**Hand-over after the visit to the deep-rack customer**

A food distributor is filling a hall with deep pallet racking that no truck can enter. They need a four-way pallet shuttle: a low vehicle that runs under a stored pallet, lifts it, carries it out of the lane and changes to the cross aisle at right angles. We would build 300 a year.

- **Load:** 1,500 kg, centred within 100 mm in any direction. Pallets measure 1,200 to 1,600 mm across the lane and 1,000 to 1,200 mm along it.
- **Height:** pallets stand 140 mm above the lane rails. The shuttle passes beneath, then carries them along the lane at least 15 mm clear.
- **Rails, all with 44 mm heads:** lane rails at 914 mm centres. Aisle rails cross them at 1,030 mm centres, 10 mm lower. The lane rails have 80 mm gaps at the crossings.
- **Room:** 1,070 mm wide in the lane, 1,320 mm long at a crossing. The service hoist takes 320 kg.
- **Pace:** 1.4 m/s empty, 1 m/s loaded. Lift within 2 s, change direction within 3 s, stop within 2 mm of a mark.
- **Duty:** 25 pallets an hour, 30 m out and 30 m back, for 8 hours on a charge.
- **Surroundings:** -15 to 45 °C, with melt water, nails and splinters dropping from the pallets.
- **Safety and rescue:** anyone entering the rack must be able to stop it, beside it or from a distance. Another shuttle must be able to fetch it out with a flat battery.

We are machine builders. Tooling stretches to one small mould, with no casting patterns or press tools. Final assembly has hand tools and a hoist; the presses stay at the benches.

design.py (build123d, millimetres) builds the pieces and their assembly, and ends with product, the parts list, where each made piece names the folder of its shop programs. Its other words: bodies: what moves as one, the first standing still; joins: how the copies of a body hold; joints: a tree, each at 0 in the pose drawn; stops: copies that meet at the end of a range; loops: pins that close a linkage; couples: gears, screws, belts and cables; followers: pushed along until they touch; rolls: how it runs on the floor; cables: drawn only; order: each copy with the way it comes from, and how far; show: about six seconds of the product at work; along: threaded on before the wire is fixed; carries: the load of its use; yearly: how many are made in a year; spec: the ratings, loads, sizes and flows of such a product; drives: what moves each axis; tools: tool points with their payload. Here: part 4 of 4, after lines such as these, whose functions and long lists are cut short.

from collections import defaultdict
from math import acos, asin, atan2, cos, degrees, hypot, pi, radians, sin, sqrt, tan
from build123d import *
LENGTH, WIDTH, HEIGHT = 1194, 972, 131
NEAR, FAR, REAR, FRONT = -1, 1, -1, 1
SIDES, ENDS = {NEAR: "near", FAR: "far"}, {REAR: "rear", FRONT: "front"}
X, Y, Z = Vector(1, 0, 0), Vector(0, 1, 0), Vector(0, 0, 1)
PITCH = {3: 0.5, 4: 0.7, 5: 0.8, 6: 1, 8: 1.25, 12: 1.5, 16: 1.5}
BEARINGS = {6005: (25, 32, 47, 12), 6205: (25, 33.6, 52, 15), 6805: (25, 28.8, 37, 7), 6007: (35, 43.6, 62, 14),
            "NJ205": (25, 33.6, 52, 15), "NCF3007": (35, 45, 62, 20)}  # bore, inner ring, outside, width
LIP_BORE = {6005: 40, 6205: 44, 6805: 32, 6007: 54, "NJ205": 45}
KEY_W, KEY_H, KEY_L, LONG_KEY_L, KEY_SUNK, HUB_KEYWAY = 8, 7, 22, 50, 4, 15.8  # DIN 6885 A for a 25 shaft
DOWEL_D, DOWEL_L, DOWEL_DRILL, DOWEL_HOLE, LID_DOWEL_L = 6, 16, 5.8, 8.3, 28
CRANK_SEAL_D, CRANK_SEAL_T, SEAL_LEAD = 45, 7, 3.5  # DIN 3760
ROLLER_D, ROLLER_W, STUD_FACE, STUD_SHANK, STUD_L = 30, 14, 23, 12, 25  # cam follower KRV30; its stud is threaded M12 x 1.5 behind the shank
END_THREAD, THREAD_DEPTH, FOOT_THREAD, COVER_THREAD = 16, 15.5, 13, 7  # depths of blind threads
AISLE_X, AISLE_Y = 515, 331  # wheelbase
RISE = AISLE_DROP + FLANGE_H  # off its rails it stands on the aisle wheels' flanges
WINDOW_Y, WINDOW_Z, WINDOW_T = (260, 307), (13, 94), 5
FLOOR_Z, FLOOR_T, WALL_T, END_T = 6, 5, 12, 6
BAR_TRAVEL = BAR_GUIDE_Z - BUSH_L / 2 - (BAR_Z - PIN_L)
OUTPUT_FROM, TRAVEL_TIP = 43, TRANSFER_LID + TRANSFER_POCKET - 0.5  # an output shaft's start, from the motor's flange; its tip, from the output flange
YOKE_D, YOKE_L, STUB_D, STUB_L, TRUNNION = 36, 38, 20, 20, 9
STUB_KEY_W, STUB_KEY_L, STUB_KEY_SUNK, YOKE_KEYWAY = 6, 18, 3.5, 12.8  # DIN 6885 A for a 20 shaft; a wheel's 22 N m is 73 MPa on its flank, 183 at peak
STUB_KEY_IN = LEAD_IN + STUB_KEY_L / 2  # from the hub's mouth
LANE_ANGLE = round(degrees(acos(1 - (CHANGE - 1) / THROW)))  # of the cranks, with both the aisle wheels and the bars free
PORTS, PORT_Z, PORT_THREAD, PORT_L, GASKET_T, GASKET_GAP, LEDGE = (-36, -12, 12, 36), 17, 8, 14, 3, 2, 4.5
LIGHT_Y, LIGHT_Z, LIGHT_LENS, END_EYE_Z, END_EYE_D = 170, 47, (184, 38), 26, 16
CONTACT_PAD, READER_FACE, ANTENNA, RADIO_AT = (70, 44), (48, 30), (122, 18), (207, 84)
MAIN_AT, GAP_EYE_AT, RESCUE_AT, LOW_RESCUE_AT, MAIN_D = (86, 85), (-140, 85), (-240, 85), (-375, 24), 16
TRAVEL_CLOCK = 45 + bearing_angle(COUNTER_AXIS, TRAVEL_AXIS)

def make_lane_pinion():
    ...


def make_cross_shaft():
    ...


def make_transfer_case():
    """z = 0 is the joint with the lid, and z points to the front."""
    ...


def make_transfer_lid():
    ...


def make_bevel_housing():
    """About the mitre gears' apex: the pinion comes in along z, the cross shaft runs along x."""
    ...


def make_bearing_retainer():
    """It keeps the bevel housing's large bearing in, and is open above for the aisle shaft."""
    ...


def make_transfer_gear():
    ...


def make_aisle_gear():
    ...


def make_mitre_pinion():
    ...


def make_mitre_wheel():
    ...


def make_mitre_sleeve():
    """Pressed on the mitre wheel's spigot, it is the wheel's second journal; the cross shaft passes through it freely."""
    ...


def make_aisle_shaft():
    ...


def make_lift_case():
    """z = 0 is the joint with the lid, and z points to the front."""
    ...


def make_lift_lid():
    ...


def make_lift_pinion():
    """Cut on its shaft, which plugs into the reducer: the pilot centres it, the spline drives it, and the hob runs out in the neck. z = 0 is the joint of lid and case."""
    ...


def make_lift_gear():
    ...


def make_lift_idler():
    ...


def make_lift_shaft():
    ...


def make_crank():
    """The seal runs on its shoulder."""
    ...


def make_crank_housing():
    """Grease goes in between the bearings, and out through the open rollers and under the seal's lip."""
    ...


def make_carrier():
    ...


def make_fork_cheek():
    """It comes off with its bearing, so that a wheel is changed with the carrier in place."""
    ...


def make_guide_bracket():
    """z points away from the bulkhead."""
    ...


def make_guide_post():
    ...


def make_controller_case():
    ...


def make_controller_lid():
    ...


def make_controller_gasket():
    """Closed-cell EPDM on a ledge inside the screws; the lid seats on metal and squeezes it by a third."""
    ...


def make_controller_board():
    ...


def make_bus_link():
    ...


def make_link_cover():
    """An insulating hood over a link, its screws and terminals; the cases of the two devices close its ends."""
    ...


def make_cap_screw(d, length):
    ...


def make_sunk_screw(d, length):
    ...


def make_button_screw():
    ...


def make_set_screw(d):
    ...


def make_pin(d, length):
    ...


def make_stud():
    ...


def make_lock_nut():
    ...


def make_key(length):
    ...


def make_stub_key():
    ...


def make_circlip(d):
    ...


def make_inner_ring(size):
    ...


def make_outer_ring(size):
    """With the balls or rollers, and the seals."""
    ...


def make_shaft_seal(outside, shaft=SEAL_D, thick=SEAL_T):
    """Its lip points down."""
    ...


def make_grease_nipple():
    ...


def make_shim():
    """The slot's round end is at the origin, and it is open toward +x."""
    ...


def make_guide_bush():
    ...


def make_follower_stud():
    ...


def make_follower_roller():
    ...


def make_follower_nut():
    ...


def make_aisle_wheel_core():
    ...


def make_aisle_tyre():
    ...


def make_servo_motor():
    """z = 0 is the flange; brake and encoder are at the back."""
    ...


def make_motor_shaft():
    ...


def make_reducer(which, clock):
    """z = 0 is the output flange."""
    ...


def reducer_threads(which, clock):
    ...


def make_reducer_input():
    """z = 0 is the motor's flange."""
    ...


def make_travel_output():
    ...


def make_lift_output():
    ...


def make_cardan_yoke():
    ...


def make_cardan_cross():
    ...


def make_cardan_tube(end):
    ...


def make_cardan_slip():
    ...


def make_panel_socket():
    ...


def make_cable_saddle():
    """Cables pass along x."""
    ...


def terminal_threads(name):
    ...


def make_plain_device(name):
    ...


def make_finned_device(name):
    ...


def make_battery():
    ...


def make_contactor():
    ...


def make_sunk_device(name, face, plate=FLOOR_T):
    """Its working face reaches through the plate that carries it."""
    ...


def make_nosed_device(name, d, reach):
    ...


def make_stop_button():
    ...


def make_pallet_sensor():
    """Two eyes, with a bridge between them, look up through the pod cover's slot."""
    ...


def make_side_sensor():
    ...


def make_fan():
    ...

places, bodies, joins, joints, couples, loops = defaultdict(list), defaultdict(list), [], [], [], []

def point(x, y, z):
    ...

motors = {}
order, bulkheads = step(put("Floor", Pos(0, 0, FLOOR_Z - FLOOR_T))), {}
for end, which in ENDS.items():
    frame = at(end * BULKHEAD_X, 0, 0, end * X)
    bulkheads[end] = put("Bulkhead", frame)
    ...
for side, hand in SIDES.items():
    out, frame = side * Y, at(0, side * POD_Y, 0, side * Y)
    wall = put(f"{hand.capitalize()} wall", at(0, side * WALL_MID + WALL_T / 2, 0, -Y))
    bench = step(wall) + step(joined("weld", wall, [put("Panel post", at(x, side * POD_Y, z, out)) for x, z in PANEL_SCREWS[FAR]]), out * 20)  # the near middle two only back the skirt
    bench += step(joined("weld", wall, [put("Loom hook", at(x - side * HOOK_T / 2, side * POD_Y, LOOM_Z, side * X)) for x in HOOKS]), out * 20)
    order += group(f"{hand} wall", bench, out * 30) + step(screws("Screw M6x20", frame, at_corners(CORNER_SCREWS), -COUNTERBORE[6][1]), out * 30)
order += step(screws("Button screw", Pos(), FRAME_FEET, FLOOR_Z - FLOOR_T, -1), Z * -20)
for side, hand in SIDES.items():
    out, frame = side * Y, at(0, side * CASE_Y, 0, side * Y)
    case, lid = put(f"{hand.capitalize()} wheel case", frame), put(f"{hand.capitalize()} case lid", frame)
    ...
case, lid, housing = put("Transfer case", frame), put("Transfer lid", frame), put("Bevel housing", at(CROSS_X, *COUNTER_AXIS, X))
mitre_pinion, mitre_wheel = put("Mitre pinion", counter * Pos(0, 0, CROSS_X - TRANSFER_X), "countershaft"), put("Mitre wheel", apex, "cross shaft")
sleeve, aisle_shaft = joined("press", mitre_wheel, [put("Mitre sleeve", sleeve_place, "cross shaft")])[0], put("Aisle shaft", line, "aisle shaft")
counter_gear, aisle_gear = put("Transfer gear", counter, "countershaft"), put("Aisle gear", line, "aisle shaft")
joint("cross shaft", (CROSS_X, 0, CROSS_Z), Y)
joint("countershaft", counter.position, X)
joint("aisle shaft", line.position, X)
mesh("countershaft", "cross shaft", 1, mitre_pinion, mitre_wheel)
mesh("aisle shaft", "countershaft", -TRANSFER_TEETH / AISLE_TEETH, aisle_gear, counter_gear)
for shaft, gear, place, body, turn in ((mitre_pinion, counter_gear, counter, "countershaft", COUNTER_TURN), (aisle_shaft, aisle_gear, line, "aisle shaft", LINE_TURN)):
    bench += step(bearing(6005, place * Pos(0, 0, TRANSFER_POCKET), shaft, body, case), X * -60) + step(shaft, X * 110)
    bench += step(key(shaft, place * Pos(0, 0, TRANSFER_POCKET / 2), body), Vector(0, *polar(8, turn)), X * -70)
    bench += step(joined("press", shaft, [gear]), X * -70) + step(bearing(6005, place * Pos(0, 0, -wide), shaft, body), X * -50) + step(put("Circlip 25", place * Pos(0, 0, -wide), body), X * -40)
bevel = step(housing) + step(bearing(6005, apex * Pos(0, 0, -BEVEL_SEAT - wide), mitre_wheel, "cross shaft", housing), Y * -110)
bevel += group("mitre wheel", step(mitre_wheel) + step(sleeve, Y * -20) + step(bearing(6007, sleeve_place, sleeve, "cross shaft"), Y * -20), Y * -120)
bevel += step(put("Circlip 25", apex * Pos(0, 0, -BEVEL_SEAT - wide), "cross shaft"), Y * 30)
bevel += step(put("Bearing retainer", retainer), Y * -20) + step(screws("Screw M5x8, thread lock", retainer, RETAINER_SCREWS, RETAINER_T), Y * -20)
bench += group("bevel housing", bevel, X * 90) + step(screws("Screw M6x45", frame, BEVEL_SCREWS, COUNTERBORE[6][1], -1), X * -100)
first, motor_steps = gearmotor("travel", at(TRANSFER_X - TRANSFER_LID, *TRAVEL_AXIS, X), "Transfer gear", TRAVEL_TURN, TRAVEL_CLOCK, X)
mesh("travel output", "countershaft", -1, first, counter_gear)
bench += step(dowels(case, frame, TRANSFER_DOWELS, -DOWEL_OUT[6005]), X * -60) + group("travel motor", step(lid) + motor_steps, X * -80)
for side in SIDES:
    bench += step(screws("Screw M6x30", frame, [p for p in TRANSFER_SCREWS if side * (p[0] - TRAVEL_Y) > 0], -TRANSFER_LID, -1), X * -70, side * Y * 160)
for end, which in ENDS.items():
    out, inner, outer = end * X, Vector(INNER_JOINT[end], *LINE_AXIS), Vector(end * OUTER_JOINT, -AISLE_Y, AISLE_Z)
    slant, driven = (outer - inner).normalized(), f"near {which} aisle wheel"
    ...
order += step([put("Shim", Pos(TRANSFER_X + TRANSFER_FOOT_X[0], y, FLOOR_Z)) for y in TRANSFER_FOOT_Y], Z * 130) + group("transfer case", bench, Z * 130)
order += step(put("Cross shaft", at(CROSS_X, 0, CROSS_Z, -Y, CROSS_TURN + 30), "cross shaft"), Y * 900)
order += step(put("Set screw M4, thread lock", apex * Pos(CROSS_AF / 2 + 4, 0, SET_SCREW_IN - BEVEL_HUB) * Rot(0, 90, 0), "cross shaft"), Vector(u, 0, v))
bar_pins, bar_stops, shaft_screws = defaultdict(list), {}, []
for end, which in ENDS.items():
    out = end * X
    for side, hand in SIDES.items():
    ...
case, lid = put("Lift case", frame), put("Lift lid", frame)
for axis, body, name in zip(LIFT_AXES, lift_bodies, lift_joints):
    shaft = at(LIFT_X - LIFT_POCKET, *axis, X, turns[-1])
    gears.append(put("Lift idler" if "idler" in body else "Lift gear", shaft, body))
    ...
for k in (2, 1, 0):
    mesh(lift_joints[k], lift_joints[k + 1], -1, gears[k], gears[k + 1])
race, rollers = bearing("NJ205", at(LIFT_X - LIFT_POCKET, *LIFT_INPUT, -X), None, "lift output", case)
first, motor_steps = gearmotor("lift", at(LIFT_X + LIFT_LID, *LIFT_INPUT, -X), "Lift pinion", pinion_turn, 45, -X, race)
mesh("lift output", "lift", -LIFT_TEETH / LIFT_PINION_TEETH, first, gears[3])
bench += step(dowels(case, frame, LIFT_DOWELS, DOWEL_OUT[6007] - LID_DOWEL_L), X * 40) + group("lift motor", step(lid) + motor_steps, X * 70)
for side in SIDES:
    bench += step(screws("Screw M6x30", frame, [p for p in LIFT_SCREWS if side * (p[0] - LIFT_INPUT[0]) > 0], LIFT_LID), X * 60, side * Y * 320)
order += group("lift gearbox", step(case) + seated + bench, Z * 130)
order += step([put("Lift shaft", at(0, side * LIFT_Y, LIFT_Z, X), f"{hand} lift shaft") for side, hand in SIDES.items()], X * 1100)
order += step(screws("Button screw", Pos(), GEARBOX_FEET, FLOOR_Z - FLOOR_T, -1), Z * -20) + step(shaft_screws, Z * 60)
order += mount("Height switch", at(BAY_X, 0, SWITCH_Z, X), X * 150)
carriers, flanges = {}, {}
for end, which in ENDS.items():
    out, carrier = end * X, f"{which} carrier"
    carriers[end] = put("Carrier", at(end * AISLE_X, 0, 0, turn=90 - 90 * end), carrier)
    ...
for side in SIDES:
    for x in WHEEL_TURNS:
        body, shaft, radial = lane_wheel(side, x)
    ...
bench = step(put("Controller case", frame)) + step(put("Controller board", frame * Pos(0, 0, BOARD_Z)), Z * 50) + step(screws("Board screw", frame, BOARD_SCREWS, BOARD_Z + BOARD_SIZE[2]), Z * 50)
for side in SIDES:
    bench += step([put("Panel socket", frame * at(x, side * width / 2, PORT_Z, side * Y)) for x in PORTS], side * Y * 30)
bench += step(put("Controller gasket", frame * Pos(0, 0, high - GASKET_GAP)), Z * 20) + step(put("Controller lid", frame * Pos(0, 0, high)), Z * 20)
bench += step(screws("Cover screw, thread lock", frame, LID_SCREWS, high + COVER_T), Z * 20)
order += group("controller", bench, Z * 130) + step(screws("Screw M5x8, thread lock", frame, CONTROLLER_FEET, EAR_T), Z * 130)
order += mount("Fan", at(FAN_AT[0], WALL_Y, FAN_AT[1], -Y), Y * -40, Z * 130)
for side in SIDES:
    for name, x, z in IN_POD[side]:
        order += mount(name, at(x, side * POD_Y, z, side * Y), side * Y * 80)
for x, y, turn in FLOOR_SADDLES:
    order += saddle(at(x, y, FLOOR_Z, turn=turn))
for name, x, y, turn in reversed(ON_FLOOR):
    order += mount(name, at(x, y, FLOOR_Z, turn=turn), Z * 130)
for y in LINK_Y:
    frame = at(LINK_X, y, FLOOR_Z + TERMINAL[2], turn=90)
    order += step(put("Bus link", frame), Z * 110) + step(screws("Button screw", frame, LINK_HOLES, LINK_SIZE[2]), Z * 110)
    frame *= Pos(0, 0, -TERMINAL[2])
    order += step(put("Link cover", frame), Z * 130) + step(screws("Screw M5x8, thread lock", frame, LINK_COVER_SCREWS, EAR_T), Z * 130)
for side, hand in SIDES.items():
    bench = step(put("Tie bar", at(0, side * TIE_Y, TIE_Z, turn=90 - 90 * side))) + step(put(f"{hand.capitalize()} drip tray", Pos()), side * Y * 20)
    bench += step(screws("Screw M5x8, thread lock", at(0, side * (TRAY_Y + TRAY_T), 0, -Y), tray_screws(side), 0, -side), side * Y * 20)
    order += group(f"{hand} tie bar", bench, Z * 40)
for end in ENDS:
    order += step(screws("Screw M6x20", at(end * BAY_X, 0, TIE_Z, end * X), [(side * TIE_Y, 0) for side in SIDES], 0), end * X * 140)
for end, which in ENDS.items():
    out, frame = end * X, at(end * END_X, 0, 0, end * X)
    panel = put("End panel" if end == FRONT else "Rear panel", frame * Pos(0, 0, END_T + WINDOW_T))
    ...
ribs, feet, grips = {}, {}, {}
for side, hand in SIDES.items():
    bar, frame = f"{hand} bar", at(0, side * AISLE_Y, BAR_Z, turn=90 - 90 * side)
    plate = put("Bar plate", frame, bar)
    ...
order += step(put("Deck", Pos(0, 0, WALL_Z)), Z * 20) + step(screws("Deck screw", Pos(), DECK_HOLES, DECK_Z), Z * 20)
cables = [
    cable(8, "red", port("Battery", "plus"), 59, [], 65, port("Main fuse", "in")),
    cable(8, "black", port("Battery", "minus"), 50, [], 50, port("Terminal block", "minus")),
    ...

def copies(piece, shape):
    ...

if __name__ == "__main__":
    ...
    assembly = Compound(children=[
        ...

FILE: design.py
        *copies("Lane pinion", make_lane_pinion()),  # Lane pinion
        *copies("Cross shaft", make_cross_shaft()),  # Cross shaft
        *copies("Transfer case", make_transfer_case()),  # Transfer case
        *copies("Transfer lid", make_transfer_lid()),  # Transfer lid
        *copies("Bevel housing", make_bevel_housing()),  # Bevel housing
        *copies("Transfer gear", make_transfer_gear()),  # Transfer gear
        *copies("Aisle gear", make_aisle_gear()),  # Aisle gear
        *copies("Mitre pinion", make_mitre_pinion()),  # Mitre pinion
        *copies("Mitre wheel", make_mitre_wheel()),  # Mitre wheel
        *copies("Mitre sleeve", make_mitre_sleeve()),  # Mitre sleeve
        *copies("Aisle shaft", make_aisle_shaft()),  # Aisle shaft
        *copies("Lift case", make_lift_case()),  # Lift case
        *copies("Lift lid", make_lift_lid()),  # Lift lid
        *copies("Lift pinion", make_lift_pinion()),  # Lift pinion
        *copies("Lift gear", make_lift_gear()),  # Lift gear
        *copies("Lift idler", make_lift_idler()),  # Lift idler
        *copies("Lift shaft", make_lift_shaft()),  # Lift shaft
        *copies("Crank", make_crank()),  # Crank
        *copies("Crank housing", make_crank_housing()),  # Crank housing
        *copies("Carrier", make_carrier()),  # Carrier
        *copies("Fork cheek", make_fork_cheek()),  # Fork cheek
        *copies("Bearing retainer", make_bearing_retainer()),  # Bearing retainer
        *copies("Guide bracket", make_guide_bracket()),  # Guide bracket
        *copies("Guide post", make_guide_post()),  # Guide post
        *copies("Controller case", make_controller_case()),  # Controller case
        *copies("Controller lid", make_controller_lid()),  # Controller lid
        *copies("Controller gasket", make_controller_gasket()),  # Controller gasket
        *copies("Controller board", make_controller_board()),  # Controller board
        *copies("Bus link", make_bus_link()),  # Bus link
        *copies("Link cover", make_link_cover()),  # Link cover
        *copies("Screw M5x8, thread lock", make_cap_screw(5, 8)),  # Screw M5x8, thread lock
        *copies("Screw M6x20", make_cap_screw(6, 20)),  # Screw M6x20
        *copies("Screw M6x30", make_cap_screw(6, 30)),  # Screw M6x30
        *copies("Screw M6x45", make_cap_screw(6, 45)),  # Screw M6x45
        *copies("Screw M8x20", make_cap_screw(8, 20)),  # Screw M8x20
        *copies("Screw M8x55", make_cap_screw(8, 55)),  # Screw M8x55
        *copies("Board screw", make_cap_screw(3, 6)),  # Board screw
        *copies("Cover screw, thread lock", make_sunk_screw(3, 8)),  # Cover screw, thread lock
        *copies("Deck screw", make_sunk_screw(3, 8)),  # Deck screw
        *copies("Pod screw", make_sunk_screw(3, 8)),  # Pod screw
        *copies("Bar screw, thread lock", make_sunk_screw(5, 12)),  # Bar screw, thread lock
        *copies("Sunk screw M6x16", make_sunk_screw(6, 16)),  # Sunk screw M6x16
        *copies("End screw, thread lock", make_sunk_screw(8, 20)),  # End screw, thread lock
        *copies("Panel screw", make_button_screw()),  # Panel screw
        *copies("Button screw", make_button_screw()),  # Button screw
        *copies("Set screw M4, thread lock", make_set_screw(4)),  # Set screw M4, thread lock
        *copies("Set screw M5, thread lock", make_set_screw(5)),  # Set screw M5, thread lock
        *copies("Set screw M6, thread lock", make_set_screw(6)),  # Set screw M6, thread lock
        *copies("Dowel", make_pin(DOWEL_D, DOWEL_L)),  # Dowel
        *copies("Lid dowel", make_pin(DOWEL_D, LID_DOWEL_L)),  # Lid dowel
        *copies("Weld stud", make_stud()),  # Weld stud
        *copies("Lock nut", make_lock_nut()),  # Lock nut
        *copies("Follower nut, thread lock", make_follower_nut()),  # Follower nut, thread lock
        *copies("Panel socket", make_panel_socket()),  # Panel socket
        *copies("Key", make_key(KEY_L)),  # Key
        *copies("Long key", make_key(LONG_KEY_L)),  # Long key
        *copies("Stub key", make_stub_key()),  # Stub key
        *copies("Circlip 25", make_circlip(25)),  # Circlip 25
        *copies("Circlip 35", make_circlip(35)),  # Circlip 35
        *copies("Bearing 6005 inner ring", make_inner_ring(6005)),  # Bearing 6005 inner ring
        *copies("Bearing 6005 outer ring", make_outer_ring(6005)),  # Bearing 6005 outer ring
        *copies("Bearing 6205 inner ring", make_inner_ring(6205)),  # Bearing 6205 inner ring
        *copies("Bearing 6205 outer ring", make_outer_ring(6205)),  # Bearing 6205 outer ring
        *copies("Bearing 6805 inner ring", make_inner_ring(6805)),  # Bearing 6805 inner ring
        *copies("Bearing 6805 outer ring", make_outer_ring(6805)),  # Bearing 6805 outer ring
        *copies("Bearing 6007 inner ring", make_inner_ring(6007)),  # Bearing 6007 inner ring
        *copies("Bearing 6007 outer ring", make_outer_ring(6007)),  # Bearing 6007 outer ring
        *copies("Bearing NJ205 inner ring", make_inner_ring("NJ205")),  # Bearing NJ205 inner ring
        *copies("Bearing NJ205 outer ring", make_outer_ring("NJ205")),  # Bearing NJ205 outer ring
        *copies("Bearing NCF3007 inner ring", make_inner_ring("NCF3007")),  # Bearing NCF3007 inner ring
        *copies("Bearing NCF3007 outer ring", make_outer_ring("NCF3007")),  # Bearing NCF3007 outer ring
        *copies("Case seal", make_shaft_seal(LIP_BORE["NJ205"])),  # Case seal
        *copies("Housing seal", make_shaft_seal(BEARINGS["NJ205"][2])),  # Housing seal
        *copies("Crank seal", make_shaft_seal(BEARINGS["NCF3007"][2], CRANK_SEAL_D, CRANK_SEAL_T)),  # Crank seal
        *copies("Grease nipple", make_grease_nipple()),  # Grease nipple
        *copies("Shim", make_shim()),  # Shim
        *copies("Guide bush", make_guide_bush()),  # Guide bush
        *copies("Cam follower stud", make_follower_stud()),  # Cam follower stud
        *copies("Cam follower roller", make_follower_roller()),  # Cam follower roller
        *copies("Aisle wheel core", make_aisle_wheel_core()),  # Aisle wheel core
        *copies("Aisle tyre", make_aisle_tyre()),  # Aisle tyre
        *copies("Servo motor", make_servo_motor()),  # Servo motor
        *copies("Motor shaft", make_motor_shaft()),  # Motor shaft
        *copies("Travel reducer", make_reducer("travel", TRAVEL_CLOCK)),  # Travel reducer
        *copies("Travel reducer input", make_reducer_input()),  # Travel reducer input
        *copies("Travel reducer output", make_travel_output()),  # Travel reducer output
        *copies("Lift reducer", make_reducer("lift", 45)),  # Lift reducer
        *copies("Lift reducer input", make_reducer_input()),  # Lift reducer input
        *copies("Lift reducer output", make_lift_output()),  # Lift reducer output
        *copies("Cardan yoke", make_cardan_yoke()),  # Cardan yoke
        *copies("Cardan cross", make_cardan_cross()),  # Cardan cross
        *copies("Rear cardan tube", make_cardan_tube(REAR)),  # Rear cardan tube
        *copies("Front cardan tube", make_cardan_tube(FRONT)),  # Front cardan tube
        *copies("Cardan slip shaft", make_cardan_slip()),  # Cardan slip shaft
        *copies("Battery", make_battery()),  # Battery
        *copies("Servo drive", make_finned_device("Servo drive")),  # Servo drive
        *copies("Brake resistor", make_finned_device("Brake resistor")),  # Brake resistor
        *copies("Converter", make_finned_device("Converter")),  # Converter
        *copies("Main fuse", make_plain_device("Main fuse")),  # Main fuse
        *copies("Contactor", make_contactor()),  # Contactor
        *copies("Terminal block", make_plain_device("Terminal block")),  # Terminal block
        *copies("Safety relay", make_plain_device("Safety relay")),  # Safety relay
        *copies("Charging contacts", make_sunk_device("Charging contacts", CONTACT_PAD)),  # Charging contacts
        *copies("Tag reader", make_sunk_device("Tag reader", READER_FACE)),  # Tag reader
        *copies("Height switch", make_plain_device("Height switch")),  # Height switch
        *copies("Fan", make_fan()),  # Fan
        *copies("Sensor hub", make_plain_device("Sensor hub")),  # Sensor hub
        *copies("Pallet sensor", make_pallet_sensor()),  # Pallet sensor
        *copies("Side sensor", make_side_sensor()),  # Side sensor
        *copies("End sensor", make_nosed_device("End sensor", END_EYE_D, END_T - 1)),  # End sensor
        *copies("Gap sensor", make_nosed_device("Gap sensor", END_EYE_D, END_T - 1)),  # Gap sensor
        *copies("Light bar", make_sunk_device("Light bar", LIGHT_LENS, END_T)),  # Light bar
        *copies("Stop button", make_stop_button()),  # Stop button
        *copies("Stop receiver", make_plain_device("Stop receiver")),  # Stop receiver
        *copies("Main switch", make_nosed_device("Main switch", MAIN_D, END_T + WINDOW_T)),  # Main switch
        *copies("Rescue socket", make_nosed_device("Rescue socket", MAIN_D, END_T + WINDOW_T)),  # Rescue socket
        *copies("Angled rescue socket", make_plain_device("Angled rescue socket")),  # Angled rescue socket
        *copies("Radio", make_sunk_device("Radio", ANTENNA, END_T)),  # Radio
        *copies("Cable saddle", make_cable_saddle()),  # Cable saddle
    ])


def made(folder, material, finish):
    return {"folder": folder, "material": material, "finish": finish}


def unit(name, grams, finish="steel", material="steel C45", **more):
    return {"bought": name, "grams": grams, "finish": finish, "material": material, **more}


def electric(name, grams, finish="black plastic", **more):
    return unit(name, grams, finish, "PBT-GF30", **more)


STRUCTURAL, C45, ALLOY, GEAR_STEEL = "structural steel S355", "steel C45", "alloy steel 42CrMo4", "case-hardening steel 16MnCr5"
BILLET, SHEET = "aluminium 6061-T6", "aluminium 5052-H32"
CHASSIS_PAINT, DARK_PAINT, WHITE_PAINT, DECK_PAINT, BLACK = "#85878a paint", "#41464e paint", "#e9ecee paint", "#e2e7e3 paint", "blackened steel"
SERVO = "servo motor 48 V 1.5 kW 4.8 N m 3000 rpm with absolute encoder and spring-applied brake 8 N m"
TRAVEL_REDUCER, LIFT_REDUCER = "planetary gearbox size 90, 7:1", "three-stage planetary gearbox size 100, 80:1, 330 N m, with hollow output splined to JIS D 2001 35x26x1.25"  # output flanges and shafts to the maker's order
BIG_BEARING, FOLLOWER, CARDAN = "ball bearing 6007-2RS 35x62x14", "sealed full-complement needle bearing cam follower KRV30-PP", "telescopic cardan shaft DIN 808 20x36"
AISLE_WHEEL = "heavy-duty drive wheel 110x50 for 600 kg, cast NDI polyurethane 93 Shore A on a steel core, bore 25 with keyway"
WHEEL_ROLLERS, CRANK_ROLLERS = "cylindrical roller bearing NJ205 25x52x15", "full-complement cylindrical roller bearing NCF3007 35x62x20"

product = {
    "name": "Four-way warehouse pallet shuttle robot",
    "yearly": 300,
    "pieces": {
        "Floor": made("floor", STRUCTURAL, CHASSIS_PAINT),
        "Near wall": made("near_wall", STRUCTURAL, CHASSIS_PAINT),
        "Far wall": made("far_wall", STRUCTURAL, CHASSIS_PAINT),
        "Bulkhead": made("bulkhead", STRUCTURAL, CHASSIS_PAINT),
        "Tie bar": made("tie_bar", STRUCTURAL, "zinc steel"),
        "Near drip tray": made("near_drip_tray", SHEET, "aluminium"),
        "Far drip tray": made("far_drip_tray", SHEET, "aluminium"),
        "Panel post": made("panel_post", STRUCTURAL, CHASSIS_PAINT),
        "Loom hook": made("loom_hook", STRUCTURAL, CHASSIS_PAINT),
        "End wall": made("end_wall", STRUCTURAL, CHASSIS_PAINT),
        "Button well": made("button_well", BILLET, "yellow paint"),
        "Near pod cover": made("near_pod_cover", SHEET, DARK_PAINT),
        "Far pod cover": made("far_pod_cover", SHEET, DARK_PAINT),
        "Near side panel": made("near_side_panel", SHEET, WHITE_PAINT),
        "Far side panel": made("far_side_panel", SHEET, WHITE_PAINT),
        "End panel": made("end_panel", SHEET, WHITE_PAINT),
        "Rear panel": made("rear_panel", SHEET, WHITE_PAINT),
        "Hub disc": made("hub_disc", SHEET, WHITE_PAINT),
        "Deck": made("deck", SHEET, DECK_PAINT),
        "Front window": made("front_window", "acrylic", "black plastic"),
        "Rear window": made("rear_window", "acrylic", "black plastic"),
        "Bar plate": made("bar_plate", STRUCTURAL, "black paint"),
        "Bar rib": made("bar_rib", STRUCTURAL, "black paint"),
        "Bar foot": made("bar_foot", STRUCTURAL, "black paint"),
        "Grip pad": made("grip_pad", "rubber NBR", "#48484c plastic"),
        "Bar pin": made("bar_pin", C45, "steel"),
        "Bar guide": made("bar_guide", BILLET, "aluminium"),
        "Wheel core": made("wheel_core", C45, "zinc steel"),
        "Tyre": made("tyre", "TPU", "#bdbda6 plastic"),
        "Guide flange": made("guide_flange", C45, BLACK),
        "Aisle flange": made("aisle_flange", C45, BLACK),
        "Wheel spacer": made("wheel_spacer", C45, BLACK),
        "Bearing spacer": made("bearing_spacer", C45, BLACK),
        "Fork spacer": made("fork_spacer", C45, BLACK),
        "End washer": made("end_washer", C45, BLACK),
        "Lane axle": made("lane_axle", ALLOY, BLACK),
        "Aisle axle": made("aisle_axle", ALLOY, BLACK),
        "Aisle drive axle": made("aisle_drive_axle", ALLOY, BLACK),
        "Idle housing": made("idle_housing", C45, BLACK),
        # The gear cases are packed with grease and closed with flange sealant; neither is listed
        "Near wheel case": made("near_wheel_case", BILLET, "aluminium"),
        "Far wheel case": made("far_wheel_case", BILLET, "aluminium"),
        "Near case lid": made("near_case_lid", BILLET, "aluminium"),
        "Far case lid": made("far_case_lid", BILLET, "aluminium"),
        "Wheel gear": made("wheel_gear", GEAR_STEEL, "steel"),
        "Idler gear": made("idler_gear", GEAR_STEEL, "steel"),
        "Lane pinion": made("lane_pinion", GEAR_STEEL, "steel"),
        "Cross shaft": made("cross_shaft", ALLOY, BLACK),
        "Transfer case": made("transfer_case", BILLET, "aluminium"),
        "Transfer lid": made("transfer_lid", BILLET, "aluminium"),
        "Bevel housing": made("bevel_housing", BILLET, "aluminium"),
        "Transfer gear": made("transfer_gear", GEAR_STEEL, "steel"),
        "Aisle gear": made("aisle_gear", GEAR_STEEL, "steel"),
        "Mitre pinion": made("mitre_pinion", GEAR_STEEL, "steel"),
        "Mitre wheel": made("mitre_wheel", GEAR_STEEL, "steel"),
        "Mitre sleeve": made("mitre_sleeve", C45, BLACK),
        "Aisle shaft": made("aisle_shaft", ALLOY, BLACK),
        "Lift case": made("lift_case", BILLET, "aluminium"),
        "Lift lid": made("lift_lid", BILLET, "aluminium"),
        "Lift pinion": made("lift_pinion", GEAR_STEEL, "steel"),
        "Lift gear": made("lift_gear", GEAR_STEEL, "steel"),
        "Lift idler": made("lift_idler", GEAR_STEEL, "steel"),
        "Lift shaft": made("lift_shaft", ALLOY, BLACK),
        "Crank": made("crank", ALLOY, BLACK),
        "Crank housing": made("crank_housing", C45, BLACK),
        "Carrier": made("carrier", ALLOY, BLACK),
        "Fork cheek": made("fork_cheek", C45, BLACK),
        "Bearing retainer": made("bearing_retainer", STRUCTURAL, "zinc steel"),
        "Guide bracket": made("guide_bracket", BILLET, "aluminium"),
        "Guide post": made("guide_post", "hardened shaft steel", "steel"),
        "Controller case": made("controller_case", BILLET, "aluminium"),
        "Controller lid": made("controller_lid", SHEET, "aluminium"),
        "Controller gasket": made("controller_gasket", "foam", "black rubber"),
        "Controller board": made("controller_board", "FR4", "green plastic"),
        "Bus link": made("bus_link", "copper", "tin"),
        "Link cover": made("link_cover", "PA12", "orange plastic"),
        # Every screw has a dry locking patch to DIN 267-28, which doesn't craze the acrylic; only some are named for it
        "Screw M5x8, thread lock": {"bought": "ISO4762 M5x8"},
        "Screw M6x20": {"bought": "ISO4762 M6x20"},
        "Screw M6x30": {"bought": "ISO4762 M6x30"},
        "Screw M6x45": {"bought": "ISO4762 M6x45"},
        "Screw M8x20": {"bought": "ISO4762 M8x20"},
        "Screw M8x55": {"bought": "ISO4762 M8x55"},
        "Board screw": {"bought": "ISO4762 M3x6"},
        "Cover screw, thread lock": {"bought": "ISO10642 M3x8", "finish": "zinc steel"},
        "Deck screw": {"bought": "ISO10642 M3x8", "finish": DECK_PAINT},
        "Pod screw": {"bought": "ISO10642 M3x8", "finish": BLACK},
        "Bar screw, thread lock": {"bought": "ISO10642 M5x12", "finish": BLACK},
        "Sunk screw M6x16": {"bought": "ISO10642 M6x16"},
        "End screw, thread lock": {"bought": "ISO10642 M8x20"},
        "Panel screw": {"bought": "ISO7380 M6x16", "finish": BLACK},
        "Button screw": {"bought": "ISO7380 M6x16"},
        "Set screw M4, thread lock": {"bought": "ISO4026 M4x4"},
        "Set screw M5, thread lock": {"bought": "ISO4026 M5x5"},
        "Set screw M6, thread lock": {"bought": "ISO4026 M6x6"},
        "Dowel": {"bought": "ISO2338 6x16"},
        "Lid dowel": {"bought": "ISO2338 6x28"},
        "Weld stud": unit("aluminium weld stud ISO 13918 PT M4x20", 0.7, "aluminium", SHEET, threads=[{"male": True, "d": 4, "pitch": PITCH[4], "from": [0, 0, 1], "to": [0, 0, 20]}]),
        "Lock nut": {"bought": "ISO10511 M4"},
        "Follower nut, thread lock": {"bought": "ISO4035 M12x1.5"},
        "Panel socket": unit("keyed M12 panel connector 4 A with M16x1.5 thread and wire tails, IP67", 20, "chrome", "brass C360", threads=[{"male": True, "d": 16, "pitch": PITCH[16], "from": [0, 0, 0], "to": [0, 0, -PORT_THREAD]}]),
        "Key": unit("parallel key DIN 6885 A 8x7x22", 9),
        "Long key": unit("parallel key DIN 6885 A 8x7x50", 21),
        "Stub key": unit("parallel key DIN 6885 A 6x6x18", 5),
        "Circlip 25": unit("circlip DIN 471 25x1.2", 2, BLACK, "spring steel", flexible=True),
        "Circlip 35": unit("circlip DIN 471 35x1.5", 4, BLACK, "spring steel", flexible=True),
        "Bearing 6005 inner ring": {"bought": "BEARING 6005"},
        "Bearing 6005 outer ring": {"bought": "BEARING 6005"},
        "Bearing 6205 inner ring": {"bought": "BEARING 6205"},
        "Bearing 6205 outer ring": {"bought": "BEARING 6205"},
        "Bearing 6805 inner ring": {"bought": "BEARING 6805"},
        "Bearing 6805 outer ring": {"bought": "BEARING 6805"},
        "Bearing 6007 inner ring": unit(BIG_BEARING, 50),
        "Bearing 6007 outer ring": unit(BIG_BEARING, 105),
        "Bearing NJ205 inner ring": unit(WHEEL_ROLLERS, 35),
        "Bearing NJ205 outer ring": unit(WHEEL_ROLLERS, 105),
        "Bearing NCF3007 inner ring": unit(CRANK_ROLLERS, 90),
        "Bearing NCF3007 outer ring": unit(CRANK_ROLLERS, 170),
        "Case seal": unit("radial shaft seal 35x45x4", 3, "black rubber", "rubber NBR"),
        "Housing seal": unit("radial shaft seal 35x52x4", 4, "black rubber", "rubber NBR"),
        "Crank seal": unit("radial shaft seal DIN 3760 45x62x7", 14, "black rubber", "rubber NBR"),
        "Grease nipple": unit("grease nipple DIN 71412 A M6", 3, "zinc steel", threads=[{"male": True, "d": 6, "pitch": PITCH[6], "from": [0, 0, 0], "to": [0, 0, -5.5]}]),
        "Shim": unit("slotted machine shim 35x30x0.5, from a set of 0.05 to 1", 3, material="stainless steel 304"),
        "Guide bush": unit("oil-filled bronze plain bush 16x20x30, bore C9", 23, "bronze", "sintered bronze"),
        "Cam follower stud": unit(FOLLOWER, 55, threads=[{"male": True, "d": 12, "pitch": PITCH[12], "from": [0, 0, -STUD_SHANK], "to": [0, 0, -STUD_L]}]),
        "Cam follower roller": unit(FOLLOWER, 38),
        "Aisle wheel core": unit(AISLE_WHEEL, 2300),
        "Aisle tyre": unit(AISLE_WHEEL, 195, "#bdbda6 plastic", "TPU"),
        "Servo motor": unit(SERVO, 4400, "black paint"),
        "Motor shaft": unit(SERVO, 420),
        "Travel reducer": unit(TRAVEL_REDUCER, 2500, threads=reducer_threads("travel", TRAVEL_CLOCK)),
        "Travel reducer input": unit(TRAVEL_REDUCER, 280),
        "Travel reducer output": unit(TRAVEL_REDUCER, 520, threads=[{"male": False, "d": 8, "pitch": PITCH[8], "from": [0, 0, TRAVEL_TIP], "to": [0, 0, TRAVEL_TIP - END_THREAD]}]),
        "Lift reducer": unit(LIFT_REDUCER, 5400, threads=reducer_threads("lift", 45)),
        "Lift reducer input": unit(LIFT_REDUCER, 280),
        "Lift reducer output": unit(LIFT_REDUCER, 870),
        "Cardan yoke": unit(CARDAN, 160, threads=[{"male": False, "d": 5, "pitch": PITCH[5], "from": [YOKE_D / 2, 0, YOKE_L - STUB_KEY_IN], "to": [YOKE_KEYWAY, 0, YOKE_L - STUB_KEY_IN]}]),
        "Cardan cross": unit(CARDAN, 50),
        "Rear cardan tube": unit(CARDAN, 1450),
        "Front cardan tube": unit(CARDAN, 310),
        "Cardan slip shaft": unit(CARDAN, 240),
        "Battery": unit("LiFePO4 battery pack 51.2 V 40 Ah with BMS protection on CAN, thermistors, a thermostat-controlled cell heater and a fused, switched charging port", 19000, "#2a4f8f paint"),
        "Servo drive": unit("servo drive 48 V 40 A, 100 A peak, with CAN, safe torque off, brake output and braking chopper", 750, "black paint", BILLET),
        "Brake resistor": unit("aluminium-housed braking resistor 2.2 ohm, 1.5 kW for 2 s, with thermal cut-out", 400, "aluminium", BILLET),

        "Converter": unit("DC-DC converter 48 V to 24 V 150 W with input fuse", 300, "aluminium", BILLET),
        "Main fuse": electric("slow fuse 63 A 80 V in a covered holder, with a 5 A fused tap", 120, threads=terminal_threads("Main fuse")),
        "Contactor": electric("DC contactor 150 A with precharge, coil 24 V 6 W", 330, threads=terminal_threads("Contactor")),
        "Terminal block": electric("covered two-pole terminal block 125 A", 220, "grey plastic", threads=terminal_threads("Terminal block")),
        "Safety relay": electric("two-channel safety relay 24 V", 150, "yellow plastic"),
        "Charging contacts": electric("two-pole charging contact set 60 A", 380),
        "Tag reader": electric("RFID reader with magnetic position sensor and tilt sensor, 24 V, CANopen", 130, "yellow plastic"),
        "Height switch": electric("three-channel inductive position switch 24 V", 240, "orange plastic"),
        "Fan": electric("fan 24 V 2 W, 60 x 25", 70),
        "Sensor hub": electric("CAN repeater hub 24 V with terminated branches and two ports wired through in series, IP67", 160, "grey plastic"),
        "Pallet sensor": electric("64-point time-of-flight pallet sensor 24 V, CANopen", 170),
        "Side sensor": electric("laser range sensor 24 V, CANopen, upright", 60),
        "End sensor": electric("laser range sensor 24 V, CANopen", 55),
        "Gap sensor": electric("laser range sensor 24 V, CANopen, beam 10 degrees up", 50),  # it sees the next pallet in the lane from under the carried one
        "Light bar": electric("LED status light bar 24 V 2 W, CANopen", 130, "#22b4ea plastic"),
        "Stop button": electric("two-channel emergency stop button 24 V, 40 mm mushroom head, turn to release", 100, "red plastic"),
        "Stop receiver": electric("radio emergency stop receiver 24 V, PL d, with antenna and two safety contacts", 140),
        "Main switch": electric("latching on-off button for the battery's management, 60 V", 30),
        "Rescue socket": electric("M12 service socket for 24 V and CAN, with fuse and blocking diode", 30),
        "Angled rescue socket": electric("angled M12 service socket for 24 V and CAN, with fuse and blocking diode", 30),
        "Radio": electric("Wi-Fi 6 and LoRa radio with antenna and CAN gateway, 24 V", 70),
        "Cable saddle": unit("one-hole cable saddle 20 x 13", 4, "aluminium", BILLET),
    },
    "bodies": dict(bodies),
    "joins": joins,
    "joints": joints,
    "loops": loops,
    "couples": couples,
    "followers": [{"joint": f"{hand} bar", "between": [feet[side][0], carriers[REAR]], "toward": -1} for side, hand in SIDES.items()],
    "stops": [{"joint": f"{hand} bar", "at": height, "between": pair} for side, hand in SIDES.items() for height, pair in ((0, [ribs[side][0], bulkheads[FRONT]]), (BAR_TRAVEL, bar_stops[side]))],
    # Travel: 4.8 N m x 10 x 0.92; 1.6 m/s, empty, takes 3060 rpm of the 3200 that the motor gives on 51.2 V. Lift: the reducer's 330 N m (of the motor's 4.8 x 80 x 0.9), 480 at peak, x 29 / 17 x 0.98, and 22 rpm.
    "drives": [{"joint": "lane travel", "by": motors["travel"], "rated": 44, "peak": 110, "speed": 1835, "brake": True},
               {"joint": "lift", "by": motors["lift"], "rated": 550, "peak": 800, "speed": 132, "brake": True}],
    "rolls": {"along": list(Y), "wheels": [[body, flange] for body, flange in flanges.items()], "driven_by": "near front aisle wheel"},
    "tools": [{"on": grips[side], "at": point(0, side * AISLE_Y, HEIGHT), "payload_kg": 750} for side in SIDES],
    "carries": [{"on": list(grips.values()), "newtons": 14715}],
    "cables": cables,
    "order": order,
    "show": [{"move": {"lane travel": 540}, "seconds": 1.5}, {"move": {"lift": LANE_ANGLE}, "seconds": 0.9}, {"move": {"lift": 180}, "seconds": 0.9},
             {"move": {"lift": LANE_ANGLE}, "seconds": 0.9}, {"move": {"lift": 0}, "seconds": 0.9}, {"move": {"lane travel": 0}, "seconds": 1.5}],
    # The height is with the aisle wheels down. Mean watts: 25 pallets an hour at 24 kJ each (30 m loaded, 30 m back, lifts), and 70 for the electrics
    "spec": {"size": [LENGTH, WIDTH, HEIGHT + RISE], "grams": 278000, "volts": 51.2, "watts": 240, "run_hours": 8, "celsius": [-15, 45]},
}
